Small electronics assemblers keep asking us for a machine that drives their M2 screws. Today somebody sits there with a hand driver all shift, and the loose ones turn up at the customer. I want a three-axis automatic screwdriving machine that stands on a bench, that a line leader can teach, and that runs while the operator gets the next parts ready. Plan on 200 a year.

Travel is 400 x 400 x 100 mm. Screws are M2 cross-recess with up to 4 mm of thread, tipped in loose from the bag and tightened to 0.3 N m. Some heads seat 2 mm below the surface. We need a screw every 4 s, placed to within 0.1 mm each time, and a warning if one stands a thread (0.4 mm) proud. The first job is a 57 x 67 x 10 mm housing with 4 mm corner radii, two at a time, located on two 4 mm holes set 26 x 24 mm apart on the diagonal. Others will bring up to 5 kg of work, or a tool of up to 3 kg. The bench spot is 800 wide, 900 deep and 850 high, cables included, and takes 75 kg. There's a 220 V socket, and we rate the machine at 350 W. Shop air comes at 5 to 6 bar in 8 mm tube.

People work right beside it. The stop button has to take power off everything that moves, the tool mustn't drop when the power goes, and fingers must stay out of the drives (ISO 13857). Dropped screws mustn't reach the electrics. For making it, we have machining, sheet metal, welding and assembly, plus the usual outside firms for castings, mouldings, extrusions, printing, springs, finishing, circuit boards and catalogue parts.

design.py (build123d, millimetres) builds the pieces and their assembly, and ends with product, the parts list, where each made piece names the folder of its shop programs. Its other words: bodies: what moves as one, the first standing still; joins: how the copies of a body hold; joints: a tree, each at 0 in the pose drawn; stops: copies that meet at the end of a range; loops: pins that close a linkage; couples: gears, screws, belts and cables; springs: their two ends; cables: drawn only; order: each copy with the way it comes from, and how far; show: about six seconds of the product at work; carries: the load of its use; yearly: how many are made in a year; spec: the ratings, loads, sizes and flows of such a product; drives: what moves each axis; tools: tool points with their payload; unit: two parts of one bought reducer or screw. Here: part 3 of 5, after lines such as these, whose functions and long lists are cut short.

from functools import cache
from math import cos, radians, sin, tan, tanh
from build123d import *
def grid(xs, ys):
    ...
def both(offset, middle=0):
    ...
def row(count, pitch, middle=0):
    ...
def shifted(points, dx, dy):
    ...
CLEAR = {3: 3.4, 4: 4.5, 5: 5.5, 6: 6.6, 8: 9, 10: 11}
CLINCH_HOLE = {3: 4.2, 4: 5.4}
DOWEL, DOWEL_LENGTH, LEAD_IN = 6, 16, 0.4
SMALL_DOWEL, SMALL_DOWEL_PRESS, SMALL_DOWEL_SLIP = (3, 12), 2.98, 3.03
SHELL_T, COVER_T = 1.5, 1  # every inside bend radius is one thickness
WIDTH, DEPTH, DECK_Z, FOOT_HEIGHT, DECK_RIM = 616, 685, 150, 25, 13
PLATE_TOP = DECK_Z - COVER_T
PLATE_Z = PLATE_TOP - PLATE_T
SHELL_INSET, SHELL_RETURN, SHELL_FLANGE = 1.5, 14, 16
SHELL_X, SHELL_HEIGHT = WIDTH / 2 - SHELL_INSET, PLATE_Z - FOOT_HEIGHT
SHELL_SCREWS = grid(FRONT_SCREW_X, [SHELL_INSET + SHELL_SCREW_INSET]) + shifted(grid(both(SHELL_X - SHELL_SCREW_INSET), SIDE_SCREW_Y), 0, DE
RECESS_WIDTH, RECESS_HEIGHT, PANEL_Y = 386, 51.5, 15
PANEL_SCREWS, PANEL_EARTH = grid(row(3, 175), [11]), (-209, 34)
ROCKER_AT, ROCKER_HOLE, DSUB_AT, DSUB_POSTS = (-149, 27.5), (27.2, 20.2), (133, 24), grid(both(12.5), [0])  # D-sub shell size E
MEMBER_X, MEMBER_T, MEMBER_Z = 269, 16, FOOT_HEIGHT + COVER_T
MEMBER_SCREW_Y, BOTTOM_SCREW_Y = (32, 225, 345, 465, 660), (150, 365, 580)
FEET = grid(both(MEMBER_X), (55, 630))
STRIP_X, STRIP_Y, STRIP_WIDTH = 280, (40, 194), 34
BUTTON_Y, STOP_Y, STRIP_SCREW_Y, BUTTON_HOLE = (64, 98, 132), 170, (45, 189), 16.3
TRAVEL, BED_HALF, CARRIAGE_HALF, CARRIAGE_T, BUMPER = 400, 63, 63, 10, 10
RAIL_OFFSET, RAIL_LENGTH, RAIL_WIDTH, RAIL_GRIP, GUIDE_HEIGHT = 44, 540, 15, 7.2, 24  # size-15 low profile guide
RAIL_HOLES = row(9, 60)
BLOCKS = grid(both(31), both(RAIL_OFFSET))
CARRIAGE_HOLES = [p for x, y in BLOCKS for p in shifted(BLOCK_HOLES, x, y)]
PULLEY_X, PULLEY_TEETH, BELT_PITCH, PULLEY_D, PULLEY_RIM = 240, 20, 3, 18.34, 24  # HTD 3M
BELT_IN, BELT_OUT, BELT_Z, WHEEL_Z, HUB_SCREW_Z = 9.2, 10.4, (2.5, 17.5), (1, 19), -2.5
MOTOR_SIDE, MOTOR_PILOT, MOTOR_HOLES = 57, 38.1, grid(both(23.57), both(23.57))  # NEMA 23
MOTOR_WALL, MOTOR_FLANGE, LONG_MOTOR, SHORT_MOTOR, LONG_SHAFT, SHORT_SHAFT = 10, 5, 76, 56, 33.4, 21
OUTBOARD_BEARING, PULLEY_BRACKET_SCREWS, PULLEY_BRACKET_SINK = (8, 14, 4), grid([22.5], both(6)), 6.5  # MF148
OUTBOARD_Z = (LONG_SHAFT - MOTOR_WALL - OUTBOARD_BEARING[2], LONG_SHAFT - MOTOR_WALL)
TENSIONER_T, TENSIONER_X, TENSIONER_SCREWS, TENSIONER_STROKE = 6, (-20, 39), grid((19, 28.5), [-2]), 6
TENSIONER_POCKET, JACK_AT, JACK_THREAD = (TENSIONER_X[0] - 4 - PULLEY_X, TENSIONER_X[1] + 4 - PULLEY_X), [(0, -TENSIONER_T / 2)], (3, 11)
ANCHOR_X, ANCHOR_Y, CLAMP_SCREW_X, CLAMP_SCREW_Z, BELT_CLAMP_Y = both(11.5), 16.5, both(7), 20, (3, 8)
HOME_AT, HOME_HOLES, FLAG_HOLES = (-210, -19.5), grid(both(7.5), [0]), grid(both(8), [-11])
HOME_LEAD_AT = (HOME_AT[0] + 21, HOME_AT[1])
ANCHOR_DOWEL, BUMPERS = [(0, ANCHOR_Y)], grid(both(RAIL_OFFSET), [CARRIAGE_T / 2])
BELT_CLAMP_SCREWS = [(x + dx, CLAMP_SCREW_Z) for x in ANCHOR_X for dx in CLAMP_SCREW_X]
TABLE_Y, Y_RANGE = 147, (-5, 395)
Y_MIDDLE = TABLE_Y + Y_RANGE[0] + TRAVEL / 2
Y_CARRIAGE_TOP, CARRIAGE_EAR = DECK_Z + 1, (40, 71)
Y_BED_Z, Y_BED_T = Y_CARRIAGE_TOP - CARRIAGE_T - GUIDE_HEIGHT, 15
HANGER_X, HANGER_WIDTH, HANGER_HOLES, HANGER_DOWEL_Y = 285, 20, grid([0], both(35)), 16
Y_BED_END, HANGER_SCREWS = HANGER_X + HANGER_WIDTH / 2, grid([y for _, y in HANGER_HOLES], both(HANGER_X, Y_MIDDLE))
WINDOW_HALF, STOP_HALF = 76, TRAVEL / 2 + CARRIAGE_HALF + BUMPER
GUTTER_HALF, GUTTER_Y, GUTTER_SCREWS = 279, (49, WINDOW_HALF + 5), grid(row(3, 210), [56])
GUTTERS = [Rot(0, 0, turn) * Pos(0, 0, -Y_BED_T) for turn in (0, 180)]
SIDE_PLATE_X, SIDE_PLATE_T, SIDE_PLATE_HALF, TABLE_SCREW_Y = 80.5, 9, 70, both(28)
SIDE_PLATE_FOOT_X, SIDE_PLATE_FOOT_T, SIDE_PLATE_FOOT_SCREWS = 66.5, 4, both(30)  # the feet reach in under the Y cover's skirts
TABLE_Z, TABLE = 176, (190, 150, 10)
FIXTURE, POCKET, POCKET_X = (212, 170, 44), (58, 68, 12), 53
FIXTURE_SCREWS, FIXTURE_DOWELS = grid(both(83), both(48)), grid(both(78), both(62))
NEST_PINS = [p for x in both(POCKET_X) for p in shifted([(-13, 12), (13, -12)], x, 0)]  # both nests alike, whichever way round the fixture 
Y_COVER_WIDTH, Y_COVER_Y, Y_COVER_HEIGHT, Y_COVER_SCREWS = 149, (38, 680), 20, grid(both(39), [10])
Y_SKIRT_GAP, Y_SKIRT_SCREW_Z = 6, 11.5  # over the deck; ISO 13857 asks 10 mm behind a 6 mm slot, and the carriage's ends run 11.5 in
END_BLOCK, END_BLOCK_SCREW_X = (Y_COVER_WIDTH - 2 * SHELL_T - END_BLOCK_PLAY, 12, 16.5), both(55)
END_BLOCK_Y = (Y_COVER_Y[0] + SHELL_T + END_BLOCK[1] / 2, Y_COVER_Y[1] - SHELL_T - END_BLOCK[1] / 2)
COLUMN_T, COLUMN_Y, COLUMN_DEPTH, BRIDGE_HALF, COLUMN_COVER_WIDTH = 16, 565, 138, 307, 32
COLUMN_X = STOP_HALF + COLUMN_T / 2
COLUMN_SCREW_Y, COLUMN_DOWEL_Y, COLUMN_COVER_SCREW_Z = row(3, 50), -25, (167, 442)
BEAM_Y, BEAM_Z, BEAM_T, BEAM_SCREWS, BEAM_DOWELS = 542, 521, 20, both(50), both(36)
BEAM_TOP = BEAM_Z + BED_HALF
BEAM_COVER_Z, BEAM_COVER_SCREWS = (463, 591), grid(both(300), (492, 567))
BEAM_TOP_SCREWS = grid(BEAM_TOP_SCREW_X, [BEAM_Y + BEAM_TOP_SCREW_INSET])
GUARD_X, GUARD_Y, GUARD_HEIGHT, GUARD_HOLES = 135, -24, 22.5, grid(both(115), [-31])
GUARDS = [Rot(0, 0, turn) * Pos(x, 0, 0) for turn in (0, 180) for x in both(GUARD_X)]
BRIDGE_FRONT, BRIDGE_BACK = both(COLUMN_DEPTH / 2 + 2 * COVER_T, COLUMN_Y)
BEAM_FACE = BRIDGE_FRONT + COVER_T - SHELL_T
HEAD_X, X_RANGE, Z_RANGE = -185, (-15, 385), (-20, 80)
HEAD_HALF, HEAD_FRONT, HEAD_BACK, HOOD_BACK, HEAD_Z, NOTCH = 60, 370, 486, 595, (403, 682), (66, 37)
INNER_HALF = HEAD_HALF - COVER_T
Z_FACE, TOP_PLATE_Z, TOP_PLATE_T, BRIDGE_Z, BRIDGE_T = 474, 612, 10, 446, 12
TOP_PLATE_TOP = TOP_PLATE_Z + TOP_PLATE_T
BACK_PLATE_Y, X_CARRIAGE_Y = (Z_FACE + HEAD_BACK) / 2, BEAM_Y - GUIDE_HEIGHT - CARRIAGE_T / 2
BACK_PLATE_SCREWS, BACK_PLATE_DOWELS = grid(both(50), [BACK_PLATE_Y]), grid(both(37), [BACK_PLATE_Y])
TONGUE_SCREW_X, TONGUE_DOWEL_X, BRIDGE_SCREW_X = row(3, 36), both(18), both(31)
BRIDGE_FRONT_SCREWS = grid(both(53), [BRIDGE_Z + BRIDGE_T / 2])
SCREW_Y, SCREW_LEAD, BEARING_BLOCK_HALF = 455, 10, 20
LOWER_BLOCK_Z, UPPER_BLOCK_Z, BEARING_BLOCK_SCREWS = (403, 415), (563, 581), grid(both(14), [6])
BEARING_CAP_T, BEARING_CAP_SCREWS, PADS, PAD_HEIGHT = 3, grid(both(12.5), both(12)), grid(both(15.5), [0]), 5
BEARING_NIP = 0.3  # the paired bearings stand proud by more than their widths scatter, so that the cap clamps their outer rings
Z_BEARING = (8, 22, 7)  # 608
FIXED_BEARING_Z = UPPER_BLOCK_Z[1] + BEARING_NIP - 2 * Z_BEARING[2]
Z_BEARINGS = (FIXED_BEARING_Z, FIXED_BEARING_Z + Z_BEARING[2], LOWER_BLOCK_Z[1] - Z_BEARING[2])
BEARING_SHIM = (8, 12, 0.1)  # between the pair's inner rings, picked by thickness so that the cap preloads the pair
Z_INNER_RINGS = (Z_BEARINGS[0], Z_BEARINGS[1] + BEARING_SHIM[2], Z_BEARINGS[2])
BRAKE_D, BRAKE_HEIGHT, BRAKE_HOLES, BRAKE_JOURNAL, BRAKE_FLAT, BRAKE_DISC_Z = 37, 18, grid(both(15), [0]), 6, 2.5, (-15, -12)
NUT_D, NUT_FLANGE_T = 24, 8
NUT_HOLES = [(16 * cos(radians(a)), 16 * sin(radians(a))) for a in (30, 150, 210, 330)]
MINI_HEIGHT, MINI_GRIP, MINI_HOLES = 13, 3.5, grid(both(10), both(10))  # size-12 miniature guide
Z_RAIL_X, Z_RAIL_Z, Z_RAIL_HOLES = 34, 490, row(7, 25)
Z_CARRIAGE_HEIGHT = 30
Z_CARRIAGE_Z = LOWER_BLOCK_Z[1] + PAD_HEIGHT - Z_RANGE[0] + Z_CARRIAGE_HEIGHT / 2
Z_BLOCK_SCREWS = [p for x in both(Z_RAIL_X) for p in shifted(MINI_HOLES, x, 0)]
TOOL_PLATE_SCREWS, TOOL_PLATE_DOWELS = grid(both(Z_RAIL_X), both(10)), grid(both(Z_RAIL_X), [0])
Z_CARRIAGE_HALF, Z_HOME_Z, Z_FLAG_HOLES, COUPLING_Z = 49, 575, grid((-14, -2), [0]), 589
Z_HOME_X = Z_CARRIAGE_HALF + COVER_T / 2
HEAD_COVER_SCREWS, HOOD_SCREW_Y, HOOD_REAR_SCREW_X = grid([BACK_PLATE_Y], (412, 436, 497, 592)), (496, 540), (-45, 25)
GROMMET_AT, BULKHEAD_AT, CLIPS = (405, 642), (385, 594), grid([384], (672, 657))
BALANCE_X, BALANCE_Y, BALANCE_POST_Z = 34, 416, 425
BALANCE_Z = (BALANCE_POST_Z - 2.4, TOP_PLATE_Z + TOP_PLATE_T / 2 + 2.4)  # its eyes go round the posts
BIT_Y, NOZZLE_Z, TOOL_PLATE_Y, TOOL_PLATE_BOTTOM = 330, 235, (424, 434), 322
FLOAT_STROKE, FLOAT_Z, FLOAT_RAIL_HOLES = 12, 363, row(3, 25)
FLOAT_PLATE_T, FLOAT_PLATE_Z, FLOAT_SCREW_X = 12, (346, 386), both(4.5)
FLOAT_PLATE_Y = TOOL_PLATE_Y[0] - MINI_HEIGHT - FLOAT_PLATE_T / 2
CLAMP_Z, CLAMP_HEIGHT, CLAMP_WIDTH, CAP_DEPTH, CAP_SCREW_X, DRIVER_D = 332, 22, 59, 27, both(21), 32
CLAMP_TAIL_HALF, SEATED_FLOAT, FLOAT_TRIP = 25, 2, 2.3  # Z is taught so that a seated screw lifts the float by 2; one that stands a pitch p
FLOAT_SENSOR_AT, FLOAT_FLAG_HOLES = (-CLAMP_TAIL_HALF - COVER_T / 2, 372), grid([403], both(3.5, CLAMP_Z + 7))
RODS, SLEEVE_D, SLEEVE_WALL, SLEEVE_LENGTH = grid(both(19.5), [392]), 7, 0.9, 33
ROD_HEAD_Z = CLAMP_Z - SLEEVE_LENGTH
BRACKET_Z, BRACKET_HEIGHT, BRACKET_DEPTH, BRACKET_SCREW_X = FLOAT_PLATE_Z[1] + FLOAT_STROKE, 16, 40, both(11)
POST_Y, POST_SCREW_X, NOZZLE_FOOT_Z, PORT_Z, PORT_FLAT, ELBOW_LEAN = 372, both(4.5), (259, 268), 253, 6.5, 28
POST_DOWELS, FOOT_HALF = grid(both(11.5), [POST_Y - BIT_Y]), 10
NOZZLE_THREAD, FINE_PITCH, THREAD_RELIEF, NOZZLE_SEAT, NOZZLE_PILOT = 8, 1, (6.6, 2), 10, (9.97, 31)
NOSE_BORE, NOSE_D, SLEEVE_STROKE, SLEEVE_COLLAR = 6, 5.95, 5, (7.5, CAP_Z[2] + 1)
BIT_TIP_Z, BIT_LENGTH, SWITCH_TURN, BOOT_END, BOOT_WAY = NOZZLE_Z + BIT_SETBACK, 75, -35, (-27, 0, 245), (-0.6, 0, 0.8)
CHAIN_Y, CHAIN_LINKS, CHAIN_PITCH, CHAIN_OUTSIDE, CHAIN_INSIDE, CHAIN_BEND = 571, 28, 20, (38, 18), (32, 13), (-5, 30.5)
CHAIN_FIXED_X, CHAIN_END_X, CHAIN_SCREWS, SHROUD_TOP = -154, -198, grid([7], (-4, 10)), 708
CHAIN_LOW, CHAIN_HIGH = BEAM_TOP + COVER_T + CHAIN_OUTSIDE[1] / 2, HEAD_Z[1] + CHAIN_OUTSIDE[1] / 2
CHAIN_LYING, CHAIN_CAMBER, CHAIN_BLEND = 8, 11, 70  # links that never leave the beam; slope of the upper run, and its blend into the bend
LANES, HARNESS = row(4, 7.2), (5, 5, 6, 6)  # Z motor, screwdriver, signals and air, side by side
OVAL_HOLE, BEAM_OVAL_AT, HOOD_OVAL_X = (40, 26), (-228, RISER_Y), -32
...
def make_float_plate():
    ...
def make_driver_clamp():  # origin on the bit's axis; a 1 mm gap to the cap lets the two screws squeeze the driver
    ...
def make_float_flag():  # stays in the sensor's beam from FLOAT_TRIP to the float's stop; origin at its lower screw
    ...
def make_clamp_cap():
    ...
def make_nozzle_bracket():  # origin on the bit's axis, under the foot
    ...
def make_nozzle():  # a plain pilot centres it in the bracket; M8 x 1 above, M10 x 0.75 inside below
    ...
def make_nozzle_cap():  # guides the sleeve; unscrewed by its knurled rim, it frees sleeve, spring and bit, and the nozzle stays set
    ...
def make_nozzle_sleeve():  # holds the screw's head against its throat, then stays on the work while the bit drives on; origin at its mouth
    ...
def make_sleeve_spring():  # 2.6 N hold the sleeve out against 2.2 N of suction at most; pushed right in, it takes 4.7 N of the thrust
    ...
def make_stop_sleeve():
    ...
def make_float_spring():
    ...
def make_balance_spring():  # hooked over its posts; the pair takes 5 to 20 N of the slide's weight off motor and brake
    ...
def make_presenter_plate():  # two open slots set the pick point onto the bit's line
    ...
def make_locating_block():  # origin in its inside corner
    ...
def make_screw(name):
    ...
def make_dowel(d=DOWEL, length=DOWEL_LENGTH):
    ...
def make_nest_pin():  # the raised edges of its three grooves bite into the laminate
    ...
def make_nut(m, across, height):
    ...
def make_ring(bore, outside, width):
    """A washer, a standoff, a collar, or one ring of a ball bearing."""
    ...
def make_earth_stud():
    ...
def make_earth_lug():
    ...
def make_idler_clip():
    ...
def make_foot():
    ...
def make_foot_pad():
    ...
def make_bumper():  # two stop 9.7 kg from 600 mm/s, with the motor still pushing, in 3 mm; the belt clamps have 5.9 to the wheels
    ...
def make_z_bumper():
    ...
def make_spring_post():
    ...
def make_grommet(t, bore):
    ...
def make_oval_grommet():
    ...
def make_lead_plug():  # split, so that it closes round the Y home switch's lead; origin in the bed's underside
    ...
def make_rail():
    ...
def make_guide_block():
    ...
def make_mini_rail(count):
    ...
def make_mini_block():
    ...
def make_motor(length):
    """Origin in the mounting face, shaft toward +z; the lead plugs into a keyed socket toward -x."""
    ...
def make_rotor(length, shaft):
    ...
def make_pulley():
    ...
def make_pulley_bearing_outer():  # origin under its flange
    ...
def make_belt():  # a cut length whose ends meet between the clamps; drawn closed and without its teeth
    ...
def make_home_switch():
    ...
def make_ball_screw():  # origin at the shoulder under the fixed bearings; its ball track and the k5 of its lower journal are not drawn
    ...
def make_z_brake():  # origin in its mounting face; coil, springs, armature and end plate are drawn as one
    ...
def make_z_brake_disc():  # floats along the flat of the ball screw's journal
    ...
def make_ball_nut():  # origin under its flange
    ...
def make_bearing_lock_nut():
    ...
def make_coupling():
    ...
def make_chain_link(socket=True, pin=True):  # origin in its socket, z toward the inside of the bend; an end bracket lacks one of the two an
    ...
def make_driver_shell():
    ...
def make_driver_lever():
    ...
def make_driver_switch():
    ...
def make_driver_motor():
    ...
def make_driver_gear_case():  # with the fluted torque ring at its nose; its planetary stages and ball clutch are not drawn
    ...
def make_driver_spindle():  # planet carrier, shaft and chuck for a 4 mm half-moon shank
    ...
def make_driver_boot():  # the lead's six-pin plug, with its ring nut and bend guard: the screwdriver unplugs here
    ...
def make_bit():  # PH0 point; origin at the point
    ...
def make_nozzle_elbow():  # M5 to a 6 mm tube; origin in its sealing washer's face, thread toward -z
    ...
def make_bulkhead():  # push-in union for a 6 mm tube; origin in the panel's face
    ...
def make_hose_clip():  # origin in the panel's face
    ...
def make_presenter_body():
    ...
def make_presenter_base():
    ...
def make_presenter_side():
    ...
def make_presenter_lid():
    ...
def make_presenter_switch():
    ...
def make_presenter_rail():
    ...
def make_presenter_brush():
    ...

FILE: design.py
def make_presenter_gate():  # bracket and holding plate, 0.6 over the screws' heads
    z = PRESENTER_STEP[1]
    with BuildPart() as gate:
        profile(Plane.YZ.offset(33), [(-32, z), (-20, z), (-20, z + 17), (-10, z + 17), (-10, RAIL_TOP + 2.2), (2, RAIL_TOP + 2.2), (2, RAIL_TOP + 3.2),
                                      (-8.5, RAIL_TOP + 3.2), (-8.5, z + 19), (-22, z + 19), (-22, z + 2), (-32, z + 2)], 27)
        bosses(top(z + 19, grid((38, 55), [-15])) + top(z + 2, grid((38, 55), [-27.5])), 5.5, 3)
    return gate.part


def make_presenter_sensor():  # disc guide; its light beam runs aslant from the block, across the pick notch, to an eye on the gate's bracket
    z = PRESENTER_STEP[1]
    with BuildPart() as guide:
        slab((DISC_X + 2, DISC_X + 34), both(34), (z, RAIL_TOP), 2)
        slab((DISC_X - 12, DISC_X + 2), both(18), (z, RAIL_TOP))
        drilled(top(RAIL_TOP, [(DISC_X, 0)]), 2 * DISC_R + 5, RAIL_TOP - z)
        slab((DISC_X + 22, DISC_X + 34), (16, 30), (RAIL_TOP, RAIL_TOP + 8), 1)
        bosses(top(RAIL_TOP, grid((DISC_X + 13, DISC_X + 28), [-27]) + [(DISC_X + 13, 27)]), 5.5, 2.5)
    return guide.part


def make_presenter_disc():  # origin on its axis, in the housing's top face
    height = RAIL_TOP - PRESENTER_STEP[1]
    with BuildPart() as disc:
        turned([(0, -29.9), (20, -29.9), (20, -10.1), (6, -10.1), (6, 0.1), (2 * DISC_R + 4, 0.1), (2 * DISC_R + 4, height), (0, height)])
        with BuildSketch(Plane.XY):
            with PolarLocations(DISC_R + 2, 4):
                SlotOverall(6.2, 2.2)
        extrude(amount=height, mode=CUT)
    return disc.part


def make_pendant():  # origin under the middle of its front face
    h = PENDANT_HEIGHT
    with BuildPart() as case:
        profile(Plane.XY.offset(PENDANT_FEET), symmetric([(50, 0, 8), (50, 110, 20), (70, 148, 12), (70, 246, 8)]), h - PENDANT_FEET)
        fillet(case.edges().group_by(Axis.Z)[-1] + case.edges().group_by(Axis.Z)[0], 2.5)
        bosses(top(0, grid(both(36), (24, 222))), 10, PENDANT_FEET)
        windows(top(h, [(0, SCREEN_Y)]), SCREEN, 2, 2)
        profile(Plane.XY.offset(h - 1), KEYPAD, 1, CUT)
        windows(front(0, [(19, 16)]), (25, 2.6), 12)  # card slot
        windows(front(0, [(18, 8.5)]), (17, 5), 8)  # USB
        windows(front(0, [PENDANT_PLUG]), (18.4, 10.4), 6, 2)
        drilled(front(0, shifted(DSUB_POSTS, *PENDANT_PLUG)), 3, 5)
    return case.part


def make_pendant_screen():
    with BuildPart() as screen:
        slab(both(SCREEN[0] / 2), both(SCREEN[1] / 2), (0, 1.4), 2)
    return screen.part


def make_pendant_keypad():
    with BuildPart() as keypad:
        profile(Plane.XY, KEYPAD, 0.6)
        windows(top(1.6, grid(row(5, 14.2), row(7, 14.6, 64))), (12.6, 12.4), 1, 1.5, Mode.ADD)
    return keypad.part


def make_pendant_plug():  # origin where its hood seats, cable toward +z
    with BuildPart() as plug:
        profile(Plane.XZ.offset(-7.5), symmetric([(16.5, 0), (16.5, 9, 2), (9, 11, 1), (9, 22, 3), (6, 28)]), 15)
        turned([(0, 28), (11, 28), (9, PLUG_LENGTH), (0, PLUG_LENGTH)])
        bosses(top(9, DSUB_POSTS), 6, 17)
        bosses(under(0, DSUB_POSTS), 3, 3.5)
        slab(both(8.9), both(4.9), (-4.5, 0), 2)
        slab(both(8.3), both(4.3), (-4.5, 0), 1.5, CUT)
    return plug.part


def make_pendant_socket():  # origin in the panel's back face
    with BuildPart() as socket:
        slab(both(15.4), both(6.2), (-3, 0), 1)
        slab(both(8.2), both(4.2), (-10, 6), 1.5)
        drilled(top(0, DSUB_POSTS), 3, 3)
    return socket.part


def make_jack_post():
    with BuildPart() as post:
        hexagon(5, (0, JACK_POST))
        bosses(under(0, CENTRE), 3, 5)
        drilled(top(JACK_POST, CENTRE), 3, 4.2)
    return post.part


# ================================================================ controls, electrics and air, bought
def make_rocker():  # origin in the panel's face
    x, y = ROCKER_HOLE[0] / 2 - 0.2, ROCKER_HOLE[1] / 2 - 0.2
    with BuildPart() as switch:
        slab(both(15), both(11.5), (0, 2), 1)
        slab(both(x), both(y), (-20, 0), 0.6)
        for side in (-1, 1):  # snap arms
            profile(Plane.XZ.offset(-3), [(side * x, -SHELL_T), (side * (x + 0.6), -SHELL_T), (side * x, -8)], 6)
            slab((side * (x - 2.2), side * (x - 1)), both(y), (-14, -0.5), mode=CUT)
        windows(top(-20, grid(both(5), both(5))), (0.8, 6.3), 8, 0.2, Mode.ADD)
    return switch.part


def make_rocker_key():
    with BuildPart() as key:
        profile(Plane.XZ.offset(-8), [(-11, 2), (11, 2), (11, 3.5), (0, 3.5), (-11, 7)], 16)
    return key.part


def make_push_button():  # for a 16 mm hole; origin in the panel's face
    with BuildPart() as button:
        turned([(0, -28), (12, -28), (12, -20), (16, -20), (16, 0), (18, 0), (18, 1), (16, 2), (12.6, 2), (12.6, 1), (12, 1), (12, 3), (11, 3.5), (0, 3.5)])
    return button.part


def make_stop_button():  # for a 16 mm hole; origin in the panel's face
    with BuildPart() as body:
        turned([(0, -32), (15, -32), (15, -14), (16, -14), (16, 0), (20, 0), (20, 12), (18, 14), (0, 14)])
    return body.part


def make_stop_button_cap():
    with BuildPart() as cap:
        turned([(0, 14), (19, 14), (25, 20), (25, 25), (22, 27), (12, 28), (0, 28)])
    return cap.part


def lugged_case(x, y, height, holes):
    """A case on a base plate that stands out as two screw lugs."""
    reach = [max(x, max(h[0] for h in holes) + 5), max(y, max(h[1] for h in holes) + 5)]
    slab(both(reach[0]), both(reach[1]), (0, LUG_T), 2)
    slab(both(x), both(y), (LUG_T, height), 2)
    drilled(top(LUG_T, holes), CLEAR[4], LUG_T)


def make_power_supply():
    with BuildPart() as supply:
        slab(both(57.5), both(107.5), (0, 30), 1)
        slab((-50, 40), (-108, -92), (18, 30), mode=CUT)  # covered terminal strip
        slotted(top(30, grid(row(7, 7), [50])), 46, 4, 2, 90)
        drilled(under(0, SUPPLY_HOLES), 4, 6)
    return supply.part


def make_stepper_drive():
    with BuildPart() as drive:
        lugged_case(50, 37.5, 34, DRIVE_HOLES)
        slab(both(46), (-38, -24), (22, 34), mode=CUT)  # plug-in terminals
        slotted(top(34, grid(row(11, 8), [8])), 44, 4, 5, 90)
    return drive.part


def make_power_relay():
    with BuildPart() as relay:
        lugged_case(25, 17, 40, RELAY_HOLES)
    return relay.part


def make_terminal_block():
    with BuildPart() as block:
        lugged_case(35, 11, 18, TERMINAL_HOLES)
        drilled(top(18, grid(row(6, 11), both(5))), 7, 3)
    return block.part


def make_driver_controller():
    with BuildPart() as controller:
        lugged_case(35, 60, 35, CONTROLLER_HOLES)
        slotted(top(35, grid([0], row(7, 8))), 44, 4, 2)
    return controller.part


def make_motion_card():
    with BuildPart() as card:
        slab(both(80), both(50), (0, 1.6), 2)
        windows(top(13.6, grid([0], both(43))), (130, 10), 12, mode=Mode.ADD)  # terminal rows
        windows(top(10.6, grid(both(73), [0])), (9, 30), 9, mode=Mode.ADD)  # box headers
        windows(top(3.2, grid((-20, 20), [0])), (20, 20), 1.6, mode=Mode.ADD)  # processor and pulse generator
        drilled(top(1.6, CARD_HOLES), CLEAR[3], 1.6)
    return card.part


def make_fan():  # origin in the face that seats; its rotor is drawn fast to its frame
    with BuildPart() as fan:
        slab(both(40), both(40), (0, 25), 4)
        drilled(top(25, CENTRE), 76, 25)
        bosses(top(0, CENTRE), 32, 23)
        slab(both(39), both(2), (0, 3))
        slab(both(2), both(39), (0, 3))
        with Locations(*[Rot(0, 0, k * 360 / 7) * Pos(25, 0, 14) * Rot(40, 0, 0) for k in range(7)]):
            Box(23, 18, 1.2)
        drilled(top(25, FAN_HOLES), CLEAR[4], 25)
    return fan.part


def make_mains_inlet():  # origin in the panel's face
    with BuildPart() as inlet:
        slab(both(24), both(18), (0, 3), 5)
        slab(both(INLET_HOLE[0] / 2 - 0.3), both(INLET_HOLE[1] / 2 - 0.3), (-28, 0), 1)
        profile(Plane.XY.offset(-13), symmetric([(12, -3), (12, 8), (7, 13)]), 16, CUT)
        windows(top(0, [(-7, 4), (7, 4), (0, 8)]), (2, 4), 13, mode=Mode.ADD)
        windows(top(3, [(0, -10)]), (22, 8), 1)  # fuse drawer
        drilled(top(3, INLET_HOLES), CLEAR[3], 3)
    return inlet.part


def make_filter_regulator():  # origin in its bracket's face, body toward +y
    with BuildPart() as regulator:
        slab(both(25), (0, 3), both(7))
        slab(both(13), (3, 37), (-28, 7), 3)
        bosses(top(7, [(0, 22)]), 20, 26)  # knob
        bosses(under(-28, [(0, 22)]), 24, 42)  # bowl
        bosses(back(37, [(0, REGULATOR_PORT[1])]), 26, 12)  # gauge
        bosses(sides(13, [REGULATOR_PORT]), 13, 12)
        drilled(back(3, REGULATOR_HOLES), CLEAR[3], 3)
        drilled(right(25, [REGULATOR_PORT]), 4, 50)
        drilled(right(25, [REGULATOR_PORT]), 8, 10)
        drilled(left(-25, [REGULATOR_PORT]), 6, 10)
    return regulator.part


def make_solenoid_valve():
    with BuildPart() as valve:
        slab((-24, 18), both(10), (0, AIR_UNIT_HEIGHT), 1)
        slab((18, 29), both(10), (0, 44), 1)  # coil
        drilled(top(AIR_UNIT_HEIGHT, VALVE_HOLES), CLEAR[3], AIR_UNIT_HEIGHT)
        drilled(left(-24, [(0, AIR_PORT_Z)]) + front(-10, [(-VALVE_AT[0], AIR_PORT_Z)]), TUBE, 10)
    return valve.part


def make_vacuum_ejector():
    with BuildPart() as ejector:
        slab((-27, 23), both(9), (0, AIR_UNIT_HEIGHT), 1)
        bosses(top(AIR_UNIT_HEIGHT, CENTRE), 14, 22)  # silencer
        drilled(top(AIR_UNIT_HEIGHT, EJECTOR_HOLES), CLEAR[3], AIR_UNIT_HEIGHT)
        drilled(front(-9, [(-EJECTOR_AT[0], AIR_PORT_Z)]), TUBE, 18)
    return ejector.part


def make_vacuum_filter():  # with the vacuum switch on top
    with BuildPart() as unit:
        slab(both(31), both(10), (0, AIR_UNIT_HEIGHT), 1)
        slab(both(15), both(10), (AIR_UNIT_HEIGHT, 40), 1)
        drilled(top(AIR_UNIT_HEIGHT, FILTER_HOLES), CLEAR[3], AIR_UNIT_HEIGHT)
        drilled(back(10, [(-FILTER_AT[0], AIR_PORT_Z)]), TUBE, 8)
        drilled(left(-31, [(4, AIR_PORT_Z)]), TUBE, 8)
        drilled(left(-31, [(4, AIR_PORT_Z)]), 4, 22)
    return unit.part


def make_junction_block():
    with BuildPart() as block:
        lugged_case(19, 19, 12, JUNCTION_HOLES)
        for x, y in JUNCTION_PLUGS.values():  # each plug in its socket, with its key
            half = 6 if x == 1 else 3
            slab(both(half, x), both(3.2, y), (12, JUNCTION_HEIGHT), 0.5)
            slab((x - half - 1, x), both(1, y), (12, JUNCTION_HEIGHT - 2))
    return block.part


# ================================================================ places
Y_AXIS = Location(Plane((0, Y_MIDDLE, Y_BED_Z), x_dir=FORE, z_dir=UP))  # its motor hangs at the front, out of the tray's way
X_AXIS = Location(Plane((0, BEAM_Y, BEAM_Z), x_dir=RIGHT, z_dir=FORE))
AXES = (Y_AXIS, X_AXIS)  # the first copy of each shared piece is Y's, the second X's
Y_SLIDE, X_SLIDE = SLIDES = (Y_AXIS * Pos(Y_MIDDLE - TABLE_Y, 0, 0), X_AXIS * Pos(HEAD_X, 0, 0))

DRIVE_ENDS, IDLER_ENDS = ([axis * Pos(x, 0, 0) for axis in AXES] for x in (PULLEY_X, -PULLEY_X))
HEAD, SKIRT = Pos(HEAD_X, 0, 0), Pos(0, 0, FOOT_HEIGHT)
Z_SCREW, TOOL = Pos(HEAD_X, SCREW_Y, 0), Pos(HEAD_X, BIT_Y, 0)
DRIVER, FEEDER = TOOL * Pos(0, 0, CLAMP_Z), Pos(PRESENTER_X, BIT_Y, SEAT_TOP)
UPRIGHT = Location(Plane((0, 0, 0), x_dir=UP, z_dir=FORE))
Z_MOTOR = Z_SCREW * under(TOP_PLATE_TOP, CENTRE)[0]
MOTORS = [end * Pos(0, 0, -MOTOR_WALL) for end in DRIVE_ENDS] + [Z_MOTOR]
HOMES = [axis * Pos(*HOME_AT, 0) for axis in AXES] + [HEAD * Pos(Z_HOME_X, Z_FACE, Z_HOME_Z) * UPRIGHT]
Z_RAILS = [HEAD * Pos(x, Z_FACE, Z_RAIL_Z) * UPRIGHT for x in both(Z_RAIL_X)]
FLOAT_RAIL = HEAD * Pos(0, TOOL_PLATE_Y[0], FLOAT_Z) * UPRIGHT
FLOAT_SENSOR = HEAD * Pos(FLOAT_SENSOR_AT[0], TOOL_PLATE_Y[0], FLOAT_SENSOR_AT[1]) * UPRIGHT
BRAKE, NOZZLE = Z_SCREW * Pos(0, 0, LOWER_BLOCK_Z[0]), TOOL * Pos(0, 0, NOZZLE_Z)
ELBOW = TOOL * left(-PORT_FLAT, [(0, PORT_Z)])[0]
COLLAR = ELBOW * Pos(0, 0, 11.5) * Rot(0, 90 - ELBOW_LEAN, 0) * Pos(0, 0, 13)
TABLE_TOP = Pos(0, TABLE_Y, TABLE_Z + TABLE[2])
PENDANT = Pos(*PENDANT_AT, DECK_Z) * Rot(0, 0, PENDANT_TURN)
ROCKER, DSUB = (SKIRT * place for place in front(PANEL_Y, [ROCKER_AT, DSUB_AT]))
PLUGS = (PENDANT * front(0, [PENDANT_PLUG])[0], DSUB * Pos(0, 0, JACK_POST))
REAR_INSIDE = REAR_Y - SHELL_T
EARTHS = (Pos(*TRAY_EARTH, TRAY_TOP), SKIRT * front(REAR_INSIDE, [REAR_EARTH])[0], SKIRT * back(PANEL_Y + SHELL_T, [PANEL_EARTH])[0],
          *under(PLATE_Z - SHELL_T, shifted([SHELL_EARTH], 0, SHELL_INSET)), Pos(*BOTTOM_EARTH, MEMBER_Z), *under(PLATE_Z, [PLATE_EARTH]))  # five studs and a screw, each on bare metal
BUTTONS = top(DECK_Z + COVER_T, grid([STRIP_X], (*BUTTON_Y, STOP_Y)))
CHAIN_ENDS = (Pos(CHAIN_FIXED_X, CHAIN_Y, BEAM_TOP + COVER_T), Pos(CHAIN_END_X, CHAIN_Y, HEAD_Z[1]))
COLUMN_COVER_SCREWS = grid(both(COLUMN_X), COLUMN_COVER_SCREW_Z)
BEAM_END = (BEAM_Y + BEAM_T / 2, BEAM_Z)


@cache
def chain_bends(x):
    """The angle at each pin of the cable chain with the head at x: the bend rolls on at half the head's speed, and the upper run flattens."""
    lying, turn, slack, last = CHAIN_LYING + x / CHAIN_PITCH / 2, 24, 1 - x / TRAVEL, CHAIN_LINKS - 1
    for _ in range(30):
        ways = [(max(turn * (k - lying), 0), 180 + CHAIN_CAMBER * slack * tanh((last - k) / 3)) for k in range(last)]
        ways = [min(a, b) - max(CHAIN_BLEND * slack - abs(a - b), 0) ** 2 / (4 * CHAIN_BLEND * slack) for a, b in ways] + [180]
        lying += ((CHAIN_END_X + x - CHAIN_FIXED_X) / CHAIN_PITCH - sum(cos(radians(a)) for a in ways)) / 2
        turn -= ((CHAIN_HIGH - CHAIN_LOW) / CHAIN_PITCH - sum(sin(radians(a)) for a in ways)) * 2
    return [b - a for a, b in zip(ways, ways[1:])]


LINKS = [Pos(CHAIN_FIXED_X, CHAIN_Y, CHAIN_LOW)]
for bend in chain_bends(0):
    LINKS.append(LINKS[-1] * Pos(CHAIN_PITCH, 0, 0) * Rot(0, -bend, 0))


# Each kind of screw: its standard, and where its heads bear. Those that turn, or ride on an axis without a full preload, are locked: by a dry patch next to plastics.
SCREWS = {
    "Column screw": ("ISO4762 M8x25", under(PLATE_Z, shifted(grid(both(COLUMN_X), COLUMN_SCREW_Y), 0, COLUMN_Y))),
    "Frame screw": ("ISO4762 M6x16", top(PLATE_TOP - 6.5, grid(both(MEMBER_X), MEMBER_SCREW_Y))),
    "Hanger screw": ("ISO4762 M6x40", each([Y_AXIS * Pos(x, 0, 0) for x in both(HANGER_X)], top(PLATE_TOP - 6.5 - Y_BED_Z, HANGER_HOLES))),
    "Beam screw": ("ISO4762 M8x30", sides(COLUMN_X + COLUMN_T / 2, shifted(grid([0], BEAM_SCREWS), *BEAM_END))),
    "Rail screw": ("ISO4762 M4x16", each(AXES, top(RAIL_GRIP, grid(RAIL_HOLES, both(RAIL_OFFSET))))),
    "Carriage screw": ("ISO4762 M4x10", each(SLIDES, top(GUIDE_HEIGHT + CARRIAGE_T - 4.5, CARRIAGE_HOLES))),
    "Anchor screw": ("ISO4762 M4x12", each(SLIDES, top(GUIDE_HEIGHT + CARRIAGE_T - 4.5, grid(ANCHOR_X, [ANCHOR_Y])))),
    "Belt clamp screw, thread lock": ("ISO4762 M3x12", each(SLIDES, front(BELT_CLAMP_Y[0], BELT_CLAMP_SCREWS))),
    "Motor screw": ("ISO4762 M4x12", each(MOTORS, under(-MOTOR_FLANGE, MOTOR_HOLES))),
    "Pulley set screw, thread lock": ("ISO4026 M4x5", each(DRIVE_ENDS, right(8.5, [(0, HUB_SCREW_Z)]) + back(9, [(0, HUB_SCREW_Z)]))),
    "Tensioner screw": ("ISO4762 M4x12", each(IDLER_ENDS, top(0.8, TENSIONER_SCREWS))),
    "Y jack screw": ("ISO4762 M3x40", each([Y_AXIS], left(-Y_BED_END, JACK_AT))),
    "X jack screw": ("ISO4762 M3x20", each([X_AXIS], left(-STOP_HALF, JACK_AT))),
    "Pulley bracket screw": ("ISO4762 M4x25", each(DRIVE_ENDS, top(OUTBOARD_Z[1] - PULLEY_BRACKET_SINK, PULLEY_BRACKET_SCREWS))),
    "Gutter screw": ("ISO7380 M3x6", each(each([Y_AXIS], GUTTERS), under(-COVER_T, GUTTER_SCREWS))),
    "Home switch screw, nylon patch": ("ISO7380 M3x8", each(HOMES, top(3, HOME_HOLES))),
    "Flag screw, thread lock": ("ISO7380 M3x6", each(SLIDES, under(GUIDE_HEIGHT - COVER_T, FLAG_HOLES)) + each([Z_SCREW], right(Z_CARRIAGE_HALF + COVER_T, shifted(Z_FLAG_HOLES, 0, Z_CARRIAGE_Z)))),
    "Side plate screw": ("ISO4762 M4x12", each([Y_SLIDE], top(GUIDE_HEIGHT + CARRIAGE_T + SIDE_PLATE_FOOT_T, grid(SIDE_PLATE_FOOT_SCREWS, both(SIDE_PLATE_FOOT_X))))),
    "Table screw": ("ISO4762 M5x12", each([TABLE_TOP], top(-5.5, grid(both(SIDE_PLATE_X), TABLE_SCREW_Y)))),
    "Fixture screw": ("ISO4762 M5x40", each([TABLE_TOP], top(FIXTURE[2] - 12, FIXTURE_SCREWS))),
    "End block screw": ("ISO4762 M4x20", top(DECK_Z + END_BLOCK[2] - 5.5, grid(END_BLOCK_SCREW_X, END_BLOCK_Y))),
    "Y cover screw": ("ISO7045 M4x8", each([Pos(0, 0, DECK_Z)], front(Y_COVER_Y[0], Y_COVER_SCREWS))),
    "Y skirt screw": ("ISO7380 M3x8", sides(Y_COVER_WIDTH / 2, [(END_BLOCK_Y[1], DECK_Z + Y_SKIRT_SCREW_Z)])),
    "Column cover screw": ("ISO7380 M3x6", front(BRIDGE_FRONT + COVER_T, COLUMN_COVER_SCREWS) + back(BRIDGE_BACK - COVER_T, COLUMN_COVER_SCREWS)),
    "Beam cover screw": ("ISO7380 M3x6", front(BEAM_FACE, BEAM_COVER_SCREWS) + back(BRIDGE_BACK, BEAM_COVER_SCREWS)),
    "Beam top screw": ("ISO7380 M3x6", top(BEAM_TOP + COVER_T, BEAM_TOP_SCREWS)),
    "Guard screw": ("ISO7380 M3x6", each(each([X_AXIS], GUARDS), top(COVER_T, GUARD_HOLES))),
    "Bridge screw": ("ISO4762 M5x16", each([HEAD], under(BRIDGE_Z + 5.5, grid(BRIDGE_SCREW_X, [X_CARRIAGE_Y])))),
    "Back plate screw": ("ISO4762 M4x16", each([HEAD], front(Z_FACE + 4.5, BRIDGE_FRONT_SCREWS))),
    "Top plate screw": ("ISO4762 M5x12", each([HEAD], top(TOP_PLATE_TOP - 5.5, BACK_PLATE_SCREWS + grid(TONGUE_SCREW_X, [X_CARRIAGE_Y])))),
    "Z rail screw": ("ISO4762 M3x8", each(Z_RAILS, top(MINI_GRIP, grid(Z_RAIL_HOLES, [0])))),
    "Bearing block screw": ("ISO4762 M5x14", each([HEAD * Pos(0, 0, z) for z, _ in (LOWER_BLOCK_Z, UPPER_BLOCK_Z)], back(HEAD_BACK - 5.5, BEARING_BLOCK_SCREWS))),
    "Bearing cap screw, thread lock": ("ISO4762 M3x8", each([Z_SCREW], top(UPPER_BLOCK_Z[1] + BEARING_NIP + BEARING_CAP_T, BEARING_CAP_SCREWS))),
    "Ball nut screw": ("ISO7380 M4x16", each([Z_SCREW], top(Z_CARRIAGE_Z + Z_CARRIAGE_HEIGHT / 2 + NUT_FLANGE_T, NUT_HOLES))),  # low heads leave the upper pads their travel
    "Brake screw": ("ISO4762 M3x25", each([BRAKE], under(-BRAKE_HEIGHT, BRAKE_HOLES))),
    "Z carriage screw": ("ISO4762 M3x25", each([HEAD], front(TOOL_PLATE_Y[1] + 5, shifted(Z_BLOCK_SCREWS, 0, Z_CARRIAGE_Z)))),
    "Tool plate screw": ("ISO4762 M5x12", each([HEAD], front(TOOL_PLATE_Y[0] + 5.5, shifted(TOOL_PLATE_SCREWS, 0, Z_CARRIAGE_Z)))),
    "Float rail screw": ("ISO4762 M3x8", each([FLOAT_RAIL], top(MINI_GRIP, grid(FLOAT_RAIL_HOLES, [0])))),
    "Float plate screw": ("ISO4762 M3x12", each([FLOAT_RAIL], top(MINI_HEIGHT + FLOAT_PLATE_T - 3, MINI_HOLES))),
    "Float sensor screw, nylon patch": ("ISO7380 M3x8", each([FLOAT_SENSOR], top(3, HOME_HOLES))),
    "Float flag screw, thread lock": ("ISO7380 M3x6", each([HEAD], left(-CLAMP_TAIL_HALF - COVER_T, FLOAT_FLAG_HOLES))),
    "Spring bracket screw": ("ISO4762 M4x40", each([HEAD], front(TOOL_PLATE_Y[0] - BRACKET_DEPTH + 8, grid(BRACKET_SCREW_X, [BRACKET_Z + BRACKET_HEIGHT / 2])))),
    "Clamp screw": ("ISO4762 M4x20", each([HEAD], under(CLAMP_Z, grid(FLOAT_SCREW_X, [FLOAT_PLATE_Y])))),
    "Nozzle bracket screw": ("ISO4762 M4x16", each([HEAD], top(FLOAT_PLATE_Z[0] - 4.5, grid(POST_SCREW_X, [POST_Y])))),
    "Nozzle set screw, thread lock": ("ISO4026 M3x5", each([TOOL], front(-NOZZLE_PILOT[0] / 2 - 5, [(0, sum(NOZZLE_FOOT_Z) / 2)]))),
    "Clamp cap screw, nylon patch": ("ISO4762 M5x30", each([DRIVER], front(6 - CAP_DEPTH, grid(CAP_SCREW_X, [CLAMP_HEIGHT / 2])))),
    "Driver set screw, nylon patch": ("ISO4026 M3x8", each([DRIVER], front(-DRIVER_D / 2 - 8, [(0, CLAMP_HEIGHT / 2)]))),
    "Spring rod": ("ISO4762 M5x120", each([HEAD], under(ROD_HEAD_Z, RODS))),
    "Air unit screw, nylon patch": ("ISO4762 M3x25", each([HEAD], top(TOP_PLATE_TOP + AIR_UNIT_HEIGHT, AIR_UNIT_SCREWS))),
    "Junction screw, nylon patch": ("ISO7380 M3x8", each([HEAD], top(TOP_PLATE_TOP + LUG_T, shifted(JUNCTION_HOLES, *JUNCTION_AT)))),
    "Head cover screw, thread lock": ("ISO7380 M3x6", each([HEAD], sides(HEAD_HALF, HEAD_COVER_SCREWS + grid(HOOD_SCREW_Y, [TOP_PLATE_Z + TOP_PLATE_T / 2])))),
    "Shroud screw, thread lock": ("ISO7380 M3x6", each([HEAD], back(HOOD_BACK + COVER_T, grid(HOOD_REAR_SCREW_X, [TOP_PLATE_Z + TOP_PLATE_T / 2])))),
    "Chain screw, nylon patch": ("ISO7380 M3x6", each(CHAIN_ENDS, top((CHAIN_OUTSIDE[1] - CHAIN_INSIDE[1]) / 2, CHAIN_SCREWS))),
    "Shell screw": ("ISO7380 M4x8", under(PLATE_Z - SHELL_T, SHELL_SCREWS)),
    "Bottom screw": ("ISO7380 M4x8", under(FOOT_HEIGHT, grid(both(MEMBER_X), BOTTOM_SCREW_Y))),
    "Rear screw": ("ISO7380 M4x8", each([SKIRT], back(REAR_Y, grid(both(MEMBER_X), REAR_SCREW_Z)))),
    "Panel screw": ("ISO7380 M3x6", each([SKIRT], front(PANEL_Y, PANEL_SCREWS))),
    "Strip screw": ("ISO7380 M3x8", top(DECK_Z + COVER_T, grid([STRIP_X], STRIP_SCREW_Y))),
    "Tray screw": ("ISO7380 M4x8", back(REAR_Y, TRAY_SCREWS)),
    "Earth screw": ("ISO7380 M4x8", each(EARTHS[-1:], top(0.8, CENTRE))),
    "Supply screw": ("ISO7380 M4x5", under(TRAY_Z, shifted(SUPPLY_HOLES, *SUPPLY_AT))),
    "Unit screw": ("ISO7380 M4x8", top(TRAY_TOP + LUG_T, UNIT_SCREWS)),
    "Board screw": ("ISO7380 M3x6", top(BOARD_Z + BOARD[2], STANDOFFS)),
    "Fan screw": ("ISO7380 M4x35", each([SKIRT], back(REAR_Y, shifted(FAN_HOLES, *FAN_AT)))),
    "Inlet screw": ("ISO7380 M3x8", each([SKIRT], back(REAR_Y + 3, REAR_CLINCH))),
    "Seat screw": ("ISO4762 M5x20", top(SEAT_TOP + 1, SEAT_SCREWS)),
    "Hold-down screw": ("ISO4762 M4x14", each([FEEDER], under(4.5 - SEAT[2], HOLD_DOWNS))),
    "Locating block screw": ("ISO4762 M4x25", each(each([FEEDER], CORNERS), top(CORNER_BLOCK[1] - 7, CORNER_SCREWS))),
    "Presenter screw": ("ISO7045 M3x6", each([FEEDER], front(-PRESENTER[1] / 2, PRESENTER_SCREWS) + back(PRESENTER[1] / 2, PRESENTER_SCREWS))),
}


def screws(name):
    standard, places = SCREWS[name]
    return at(places, make_screw(standard))


def at(places, piece):
    return [place * piece for place in places]


if __name__ == "__main__":
    assembly = Compound(children=[
        Pos(0, 0, PLATE_Z) * make_base_plate(),  # Base plate-1
        *at(top(MEMBER_Z, grid(both(MEMBER_X), [0])), make_side_member()),  # Side member
        Pos(0, 0, DECK_Z) * make_deck_skin(),  # Deck skin-1
        Pos(0, SHELL_INSET, FOOT_HEIGHT) * make_shell_front(),  # Shell front-1
        *at([Pos(0, DEPTH / 2, FOOT_HEIGHT) * Rot(0, 0, turn) * Pos(SHELL_X, 0, 0) for turn in (180, 0)], make_shell_side()),  # Shell side
        Pos(0, REAR_Y, FOOT_HEIGHT) * make_rear_cover(),  # Rear cover-1
        SKIRT * make_bottom_cover(),  # Bottom cover-1
        Pos(0, PANEL_Y, FOOT_HEIGHT) * make_front_panel(),  # Front panel-1
        Pos(STRIP_X, 0, DECK_Z) * make_button_strip(),  # Button strip-1
        *at(top(0, FEET), make_foot()),  # Foot
        *at(top(0, FEET), make_foot_pad()),  # Foot pad
        *at(top(FOOT_HEIGHT - 5, FEET), make_nut(10, 16, 5)),  # Foot nut

        Y_AXIS * make_y_bed(),  # Y bed-1
        *at(each([Y_AXIS], top(0, grid(both(HANGER_X), [0]))), make_bed_hanger()),  # Bed hanger
        *at(each([Y_AXIS], top(-10, grid(both(HANGER_X), [HANGER_DOWEL_Y]))), make_dowel(length=40)),  # Hanger dowel
        *at(each([Y_AXIS], GUTTERS), make_screw_gutter()),  # Screw gutter
        Y_AXIS * under(-Y_BED_T, [HOME_LEAD_AT])[0] * make_lead_plug(),  # Lead plug-1
        *at(top(PLATE_TOP, grid(both(COLUMN_X), [COLUMN_Y])), make_column()),  # Column
        *at(top(PLATE_TOP - DOWEL_LENGTH / 2, grid(both(COLUMN_X), [COLUMN_Y + COLUMN_DOWEL_Y])), make_dowel()),  # Column dowel
        X_AXIS * make_x_beam(),  # X beam-1
        *at(sides(STOP_HALF - DOWEL_LENGTH / 2, shifted(grid([0], BEAM_DOWELS), *BEAM_END)), make_dowel()),  # Beam dowel
        *at([Pos(0, COLUMN_Y, DECK_Z) * Rot(0, 0, turn) * Pos(BRIDGE_HALF, 0, 0) for turn in (180, 0)], make_column_cover()),  # Column cover
        Pos(0, BEAM_FACE, BEAM_COVER_Z[0]) * make_beam_front_cover(),  # Beam front cover-1
        Pos(0, COLUMN_Y, BEAM_TOP + COVER_T) * make_beam_top_cover(),  # Beam top cover-1
        Pos(0, BRIDGE_BACK, BEAM_COVER_Z[0]) * make_beam_rear_cover(),  # Beam rear cover-1
        *at(each([X_AXIS], GUARDS), make_belt_guard()),  # Belt guard
        Pos(0, BEAM_FACE + SHELL_T, BEAM_Z) * make_belt_baffle(),  # Belt baffle-1

        *at(each(AXES, top(0, grid([0], both(RAIL_OFFSET)))), make_rail()),  # Rail
        *at(each(SLIDES, top(0, BLOCKS)), make_guide_block()),  # Guide block
        *at(MOTORS[:2], make_motor(LONG_MOTOR)),  # Axis motor
        *at(MOTORS[:2], make_rotor(LONG_MOTOR, LONG_SHAFT)),  # Axis rotor
        *at(DRIVE_ENDS, make_pulley()),  # Pulley
        *at(DRIVE_ENDS, make_pulley_bracket()),  # Pulley bracket
        *at(each(DRIVE_ENDS, top(OUTBOARD_Z[0], CENTRE)), make_ring(OUTBOARD_BEARING[0], 10.2, OUTBOARD_BEARING[2])),  # Pulley bearing inner
        *at(each(DRIVE_ENDS, top(OUTBOARD_Z[0], CENTRE)), make_pulley_bearing_outer()),  # Pulley bearing outer
        *at(AXES, make_belt()),  # Belt
        *at(IDLER_ENDS, make_tensioner()),  # Tensioner
        *at(each(IDLER_ENDS, top(0, TENSIONER_SCREWS)), make_ring(4.3, 9, 0.8)),  # Tensioner washer
        *at(IDLER_ENDS, make_idler_pin()),  # Idler pin
        *at(IDLER_ENDS, make_idler()),  # Idler
        *at(each(IDLER_ENDS, top(WHEEL_Z[0], CENTRE) + top(WHEEL_Z[1] - 5, CENTRE)), make_ring(6, 8.2, 5)),  # Idler bearing inner
        *at(each(IDLER_ENDS, top(WHEEL_Z[0], CENTRE) + top(WHEEL_Z[1] - 5, CENTRE)), make_ring(8.6, 13, 5)),  # Idler bearing outer
        *at(each(IDLER_ENDS, top(WHEEL_Z[1] + 0.15, CENTRE)), make_idler_clip()),  # Idler clip
        *at(SLIDES, make_belt_anchor()),  # Belt anchor
        *at(each(SLIDES, top(GUIDE_HEIGHT - SMALL_DOWEL[1] / 2, ANCHOR_DOWEL)), make_dowel(*SMALL_DOWEL)),  # Anchor dowel
        *at(each(SLIDES, top(0, grid(ANCHOR_X, [0]))), make_belt_clamp()),  # Belt clamp
        Y_SLIDE * Pos(0, 0, GUIDE_HEIGHT) * make_y_carriage(),  # Y carriage-1
        X_SLIDE * Pos(0, 0, GUIDE_HEIGHT) * make_x_carriage(),  # X carriage-1
        *at(each(SLIDES, top(GUIDE_HEIGHT, CENTRE)), make_home_flag()),  # Home flag
        *at(each(SLIDES, sides(CARRIAGE_HALF, shifted(BUMPERS, 0, GUIDE_HEIGHT))), make_bumper()),  # Bumper
        *at(HOMES, make_home_switch()),  # Home switch

        *at([Pos(0, TABLE_Y, Y_CARRIAGE_TOP) * Rot(0, 0, turn) * Pos(SIDE_PLATE_X, 0, 0) for turn in (180, 0)], make_table_side_plate()),  # Table side plate
        Pos(0, TABLE_Y, TABLE_Z) * make_table_plate(),  # Table plate-1
        TABLE_TOP * make_fixture(),  # Fixture-1
        *at(each([TABLE_TOP], top(-DOWEL_LENGTH / 2, FIXTURE_DOWELS[::3])), make_dowel()),  # Fixture dowel
        *at(each([TABLE_TOP], top(FIXTURE[2] - POCKET[2] - 8, NEST_PINS)), make_nest_pin()),  # Nest pin
        Pos(0, 0, DECK_Z) * make_y_cover(),  # Y cover-1
        *at(top(DECK_Z, grid([0], END_BLOCK_Y)), make_cover_end_block()),  # Cover end block

        HEAD * Pos(0, HEAD_BACK, BRIDGE_Z) * make_lower_bridge(),  # Lower bridge-1
        HEAD * Pos(0, Z_FACE, HEAD_Z[0]) * make_z_back_plate(),  # Z back plate-1
        Z_SCREW * Pos(0, 0, TOP_PLATE_Z) * make_head_top_plate(),  # Head top plate-1
        *at(each([HEAD], top(TOP_PLATE_Z - DOWEL_LENGTH / 2, BACK_PLATE_DOWELS + grid(TONGUE_DOWEL_X, [X_CARRIAGE_Y]))), make_dowel()),  # Head dowel
        *at(Z_RAILS, make_mini_rail(len(Z_RAIL_HOLES))),  # Z rail
        *at(each(Z_RAILS, [Pos(Z_CARRIAGE_Z - Z_RAIL_Z, 0, 0)]), make_mini_block()),  # Z guide block
        Z_MOTOR * make_motor(SHORT_MOTOR),  # Z motor-1
        Z_MOTOR * make_rotor(SHORT_MOTOR, SHORT_SHAFT),  # Z rotor-1
        Z_SCREW * Pos(0, 0, COUPLING_Z) * make_coupling(),  # Coupling-1
        Z_SCREW * Pos(0, 0, FIXED_BEARING_Z) * make_ball_screw(),  # Ball screw-1
        Z_SCREW * Pos(0, 0, Z_CARRIAGE_Z + Z_CARRIAGE_HEIGHT / 2) * make_ball_nut(),  # Ball nut-1
        Z_SCREW * Pos(0, 0, UPPER_BLOCK_Z[0]) * make_fixed_bearing_block(),  # Fixed bearing block-1
        Z_SCREW * Pos(0, 0, LOWER_BLOCK_Z[0]) * make_support_bearing_block(),  # Support bearing block-1
        BRAKE * make_z_brake(),  # Z brake-1
        BRAKE * make_z_brake_disc(),  # Z brake disc-1
        Z_SCREW * Pos(0, 0, UPPER_BLOCK_Z[1] + BEARING_NIP) * make_bearing_cap(),  # Bearing cap-1
        Z_SCREW * Pos(0, 0, Z_INNER_RINGS[1] + Z_BEARING[2]) * make_bearing_lock_nut(),  # Bearing lock nut-1
        *at([Z_SCREW * Pos(0, 0, z) for z in Z_INNER_RINGS], make_ring(8, 12.5, 7)),  # Z bearing inner
        *at([Z_SCREW * Pos(0, 0, z) for z in Z_BEARINGS], make_ring(13, 22, 7)),  # Z bearing outer
        Z_SCREW * Pos(0, 0, Z_BEARINGS[1]) * make_ring(*BEARING_SHIM),  # Bearing shim-1
        *at(each([Z_SCREW], under(LOWER_BLOCK_Z[1], PADS) + top(UPPER_BLOCK_Z[0], PADS)), make_z_bumper()),  # Z bumper
        Z_SCREW * Pos(0, 0, Z_CARRIAGE_Z) * make_z_carriage(),  # Z carriage-1
        Z_SCREW * Pos(Z_CARRIAGE_HALF, 0, Z_CARRIAGE_Z) * make_z_flag(),  # Z flag-1
        *at(each([HEAD], front(TOOL_PLATE_Y[0], [(x, z) for z in (BALANCE_POST_Z, TOP_PLATE_Z + TOP_PLATE_T / 2) for x in both(BALANCE_X)])), make_spring_post()),  # Spring post

        *at(each([HEAD], top(BALANCE_Z[0], grid(both(BALANCE_X), [BALANCE_Y]))), make_balance_spring()),  # Balance spring
        HEAD * Pos(0, HEAD_FRONT, HEAD_Z[0]) * make_head_cover(),  # Head cover-1
        HEAD * Pos(0, HEAD_BACK, TOP_PLATE_Z) * make_head_hood(),  # Head hood-1
        HEAD * Pos(0, HOOD_BACK + COVER_T, TOP_PLATE_Z) * make_chain_shroud(),  # Chain shroud-1
        LINKS[0] * make_chain_link(socket=False),  # Chain fixed end-1
        *at(LINKS[1:-1], make_chain_link()),  # Chain link
        LINKS[-1] * make_chain_link(pin=False),  # Chain moving end-1
        *at(each([HEAD], left(-HEAD_HALF, CLIPS)), make_hose_clip()),  # Hose clip
        HEAD * left(-HEAD_HALF, [BULKHEAD_AT])[0] * make_bulkhead(),  # Bulkhead union-1
        HEAD * right(-INNER_HALF, [BULKHEAD_AT])[0] * make_nut(12, 14, 4),  # Bulkhead nut-1
        HEAD * left(-HEAD_HALF, [GROMMET_AT])[0] * make_grommet(COVER_T, HARNESS[1]),  # Head grommet-1
        *at([Pos(*BEAM_OVAL_AT, BEAM_TOP + COVER_T), HEAD * Pos(HOOD_OVAL_X, CHAIN_Y, HEAD_Z[1])], make_oval_grommet()),  # Oval grommet
        HEAD * Pos(*VALVE_AT, TOP_PLATE_TOP) * make_solenoid_valve(),  # Solenoid valve-1
        HEAD * Pos(*EJECTOR_AT, TOP_PLATE_TOP) * make_vacuum_ejector(),  # Vacuum ejector-1
        HEAD * Pos(*FILTER_AT, TOP_PLATE_TOP) * make_vacuum_filter(),  # Vacuum filter-1
        HEAD * Pos(*JUNCTION_AT, TOP_PLATE_TOP) * make_junction_block(),  # Junction block-1

        HEAD * Pos(0, TOOL_PLATE_Y[0], TOOL_PLATE_BOTTOM) * make_tool_plate(),  # Tool plate-1
        *at(each([HEAD], front(TOOL_PLATE_Y[1] + DOWEL_LENGTH / 2, shifted(TOOL_PLATE_DOWELS, 0, Z_CARRIAGE_Z))), make_dowel()),  # Tool plate dowel
        FLOAT_RAIL * make_mini_rail(len(FLOAT_RAIL_HOLES)),  # Float rail-1
        FLOAT_RAIL * make_mini_block(),  # Float guide block-1
        HEAD * Pos(0, FLOAT_PLATE_Y, FLOAT_PLATE_Z[0]) * make_float_plate(),  # Float plate-1
        HEAD * Pos(0, TOOL_PLATE_Y[0], BRACKET_Z) * make_spring_bracket(),  # Spring bracket-1
        FLOAT_SENSOR * make_home_switch(),  # Float sensor-1
        HEAD * Pos(-CLAMP_TAIL_HALF, *FLOAT_FLAG_HOLES[0]) * make_float_flag(),  # Float flag-1
        *at(each([HEAD], top(CLAMP_Z + CLAMP_HEIGHT, RODS)), make_float_spring()),  # Float spring
        *at(each([HEAD], top(ROD_HEAD_Z, RODS)), make_stop_sleeve()),  # Stop sleeve
        *at(each([HEAD], top(BRACKET_Z + BRACKET_HEIGHT, RODS)), make_nut(5, 8, 4.7)),  # Rod nut
        DRIVER * make_driver_clamp(),  # Driver clamp-1
        DRIVER * make_clamp_cap(),  # Clamp cap-1
        TOOL * Pos(0, 0, NOZZLE_FOOT_Z[0]) * make_nozzle_bracket(),  # Nozzle bracket-1
        *at(each([DRIVER], top(-SMALL_DOWEL[1] / 2, POST_DOWELS)), make_dowel(*SMALL_DOWEL)),  # Nozzle bracket dowel
        NOZZLE * make_nozzle(),  # Nozzle-1
        NOZZLE * make_nozzle_cap(),  # Nozzle cap-1
        NOZZLE * make_nozzle_sleeve(),  # Nozzle sleeve-1
        NOZZLE * Pos(0, 0, SLEEVE_COLLAR[1]) * make_sleeve_spring(),  # Sleeve spring-1
        TOOL * Pos(0, 0, NOZZLE_FOOT_Z[1]) * make_nut(8, 13, 4),  # Nozzle nut-1
        ELBOW * make_nozzle_elbow(),  # Nozzle elbow-1
        COLLAR * make_ring(6, 12.5, 4),  # Elbow collar-1
        DRIVER * make_driver_shell(),  # Driver shell-1
        DRIVER * make_driver_lever(),  # Driver lever-1
        DRIVER * Rot(0, 0, SWITCH_TURN) * make_driver_switch(),  # Driver switch-1
        DRIVER * make_driver_boot(),  # Driver boot-1
        DRIVER * make_driver_motor(),  # Driver motor-1
        DRIVER * make_driver_gear_case(),  # Driver gear case-1
        DRIVER * make_driver_spindle(),  # Driver spindle-1
        TOOL * Pos(0, 0, BIT_TIP_Z) * make_bit(),  # Bit-1

        Pos(PRESENTER_X, BIT_Y, DECK_Z) * make_presenter_plate(),  # Presenter plate-1
        *at(top(SEAT_TOP, SEAT_SCREWS), make_ring(5.3, 10, 1)),  # Seat washer
        *at(each([FEEDER], CORNERS), make_locating_block()),  # Locating block
        FEEDER * make_presenter_body(),  # Presenter body-1
        *at(each([FEEDER], top(0, grid([0], both(PRESENTER[1] / 2 - 1)))), make_presenter_side()),  # Presenter side
        FEEDER * make_presenter_base(),  # Presenter base-1
        FEEDER * make_presenter_lid(),  # Presenter lid-1
        FEEDER * Pos(-72, 36, PRESENTER[2]) * make_presenter_switch(),  # Presenter switch-1
        FEEDER * make_presenter_rail(),  # Presenter track-1
        FEEDER * make_presenter_brush(),  # Presenter brush-1
        FEEDER * make_presenter_gate(),  # Presenter gate-1
        FEEDER * make_presenter_sensor(),  # Presenter disc guide-1
        FEEDER * Pos(DISC_X, 0, PRESENTER_STEP[1]) * make_presenter_disc(),  # Presenter disc-1
        PENDANT * make_pendant(),  # Pendant-1
        PENDANT * Pos(0, SCREEN_Y, PENDANT_HEIGHT - 2) * make_pendant_screen(),  # Pendant screen-1
        PENDANT * Pos(0, 0, PENDANT_HEIGHT - 1) * make_pendant_keypad(),  # Pendant keypad-1
        *at(PLUGS, make_pendant_plug()),  # Pendant plug
        DSUB * Pos(0, 0, -SHELL_T) * make_pendant_socket(),  # Pendant socket-1
        *at(each([DSUB], top(0, DSUB_POSTS)), make_jack_post()),  # Jack post
        ROCKER * make_rocker(),  # Rocker switch-1
        ROCKER * make_rocker_key(),  # Rocker key-1
        *at(BUTTONS[:-1], make_push_button()),  # Push button
        BUTTONS[-1] * make_stop_button(),  # Stop button-1
        BUTTONS[-1] * make_stop_button_cap(),  # Stop button cap-1
        *at(each(BUTTONS, under(-2 * COVER_T, CENTRE)), make_nut(16, 19, 3)),  # Button nut

        Pos(0, 0, TRAY_Z) * make_tray(),  # Tray-1
        *at(sides(MEMBER_X - MEMBER_T / 2 - DOWEL_LENGTH / 2, [TRAY_KEEPER_AT]), make_dowel()),  # Tray keeper pin
        Pos(*SUPPLY_AT, TRAY_TOP) * make_power_supply(),  # Power supply-1
        *at(top(TRAY_TOP, DRIVES_AT), make_stepper_drive()),  # Stepper drive
        Pos(*RELAY_AT, TRAY_TOP) * make_power_relay(),  # Power relay-1
        Pos(*TERMINALS_AT, TRAY_TOP) * make_terminal_block(),  # Terminal block-1
        Pos(*CONTROLLER_AT, TRAY_TOP) * make_driver_controller(),  # Driver controller-1
        Pos(*CARD_AT, BOARD_Z) * make_motion_card(),  # Motion card-1
        Pos(*BOARD_AT, BOARD_Z) * make_interface_board(),  # Interface board-1
        *at(top(TRAY_Z, STANDOFFS), make_ring(3, CLINCH_HOLE[3], BOARD_Z - TRAY_Z)),  # Standoff
        *at([place * Pos(0, 0, -t) for place, t in zip(EARTHS, (COVER_T, SHELL_T, SHELL_T, SHELL_T, COVER_T))], make_earth_stud()),  # Earth stud
        *at(EARTHS, make_earth_lug()),  # Earth lug
        *at(each(EARTHS[:-1], top(0.8, CENTRE)), make_nut(4, 7, 3.2)),  # Earth nut
        SKIRT * front(REAR_INSIDE, [FAN_AT])[0] * make_fan(),  # Fan-1
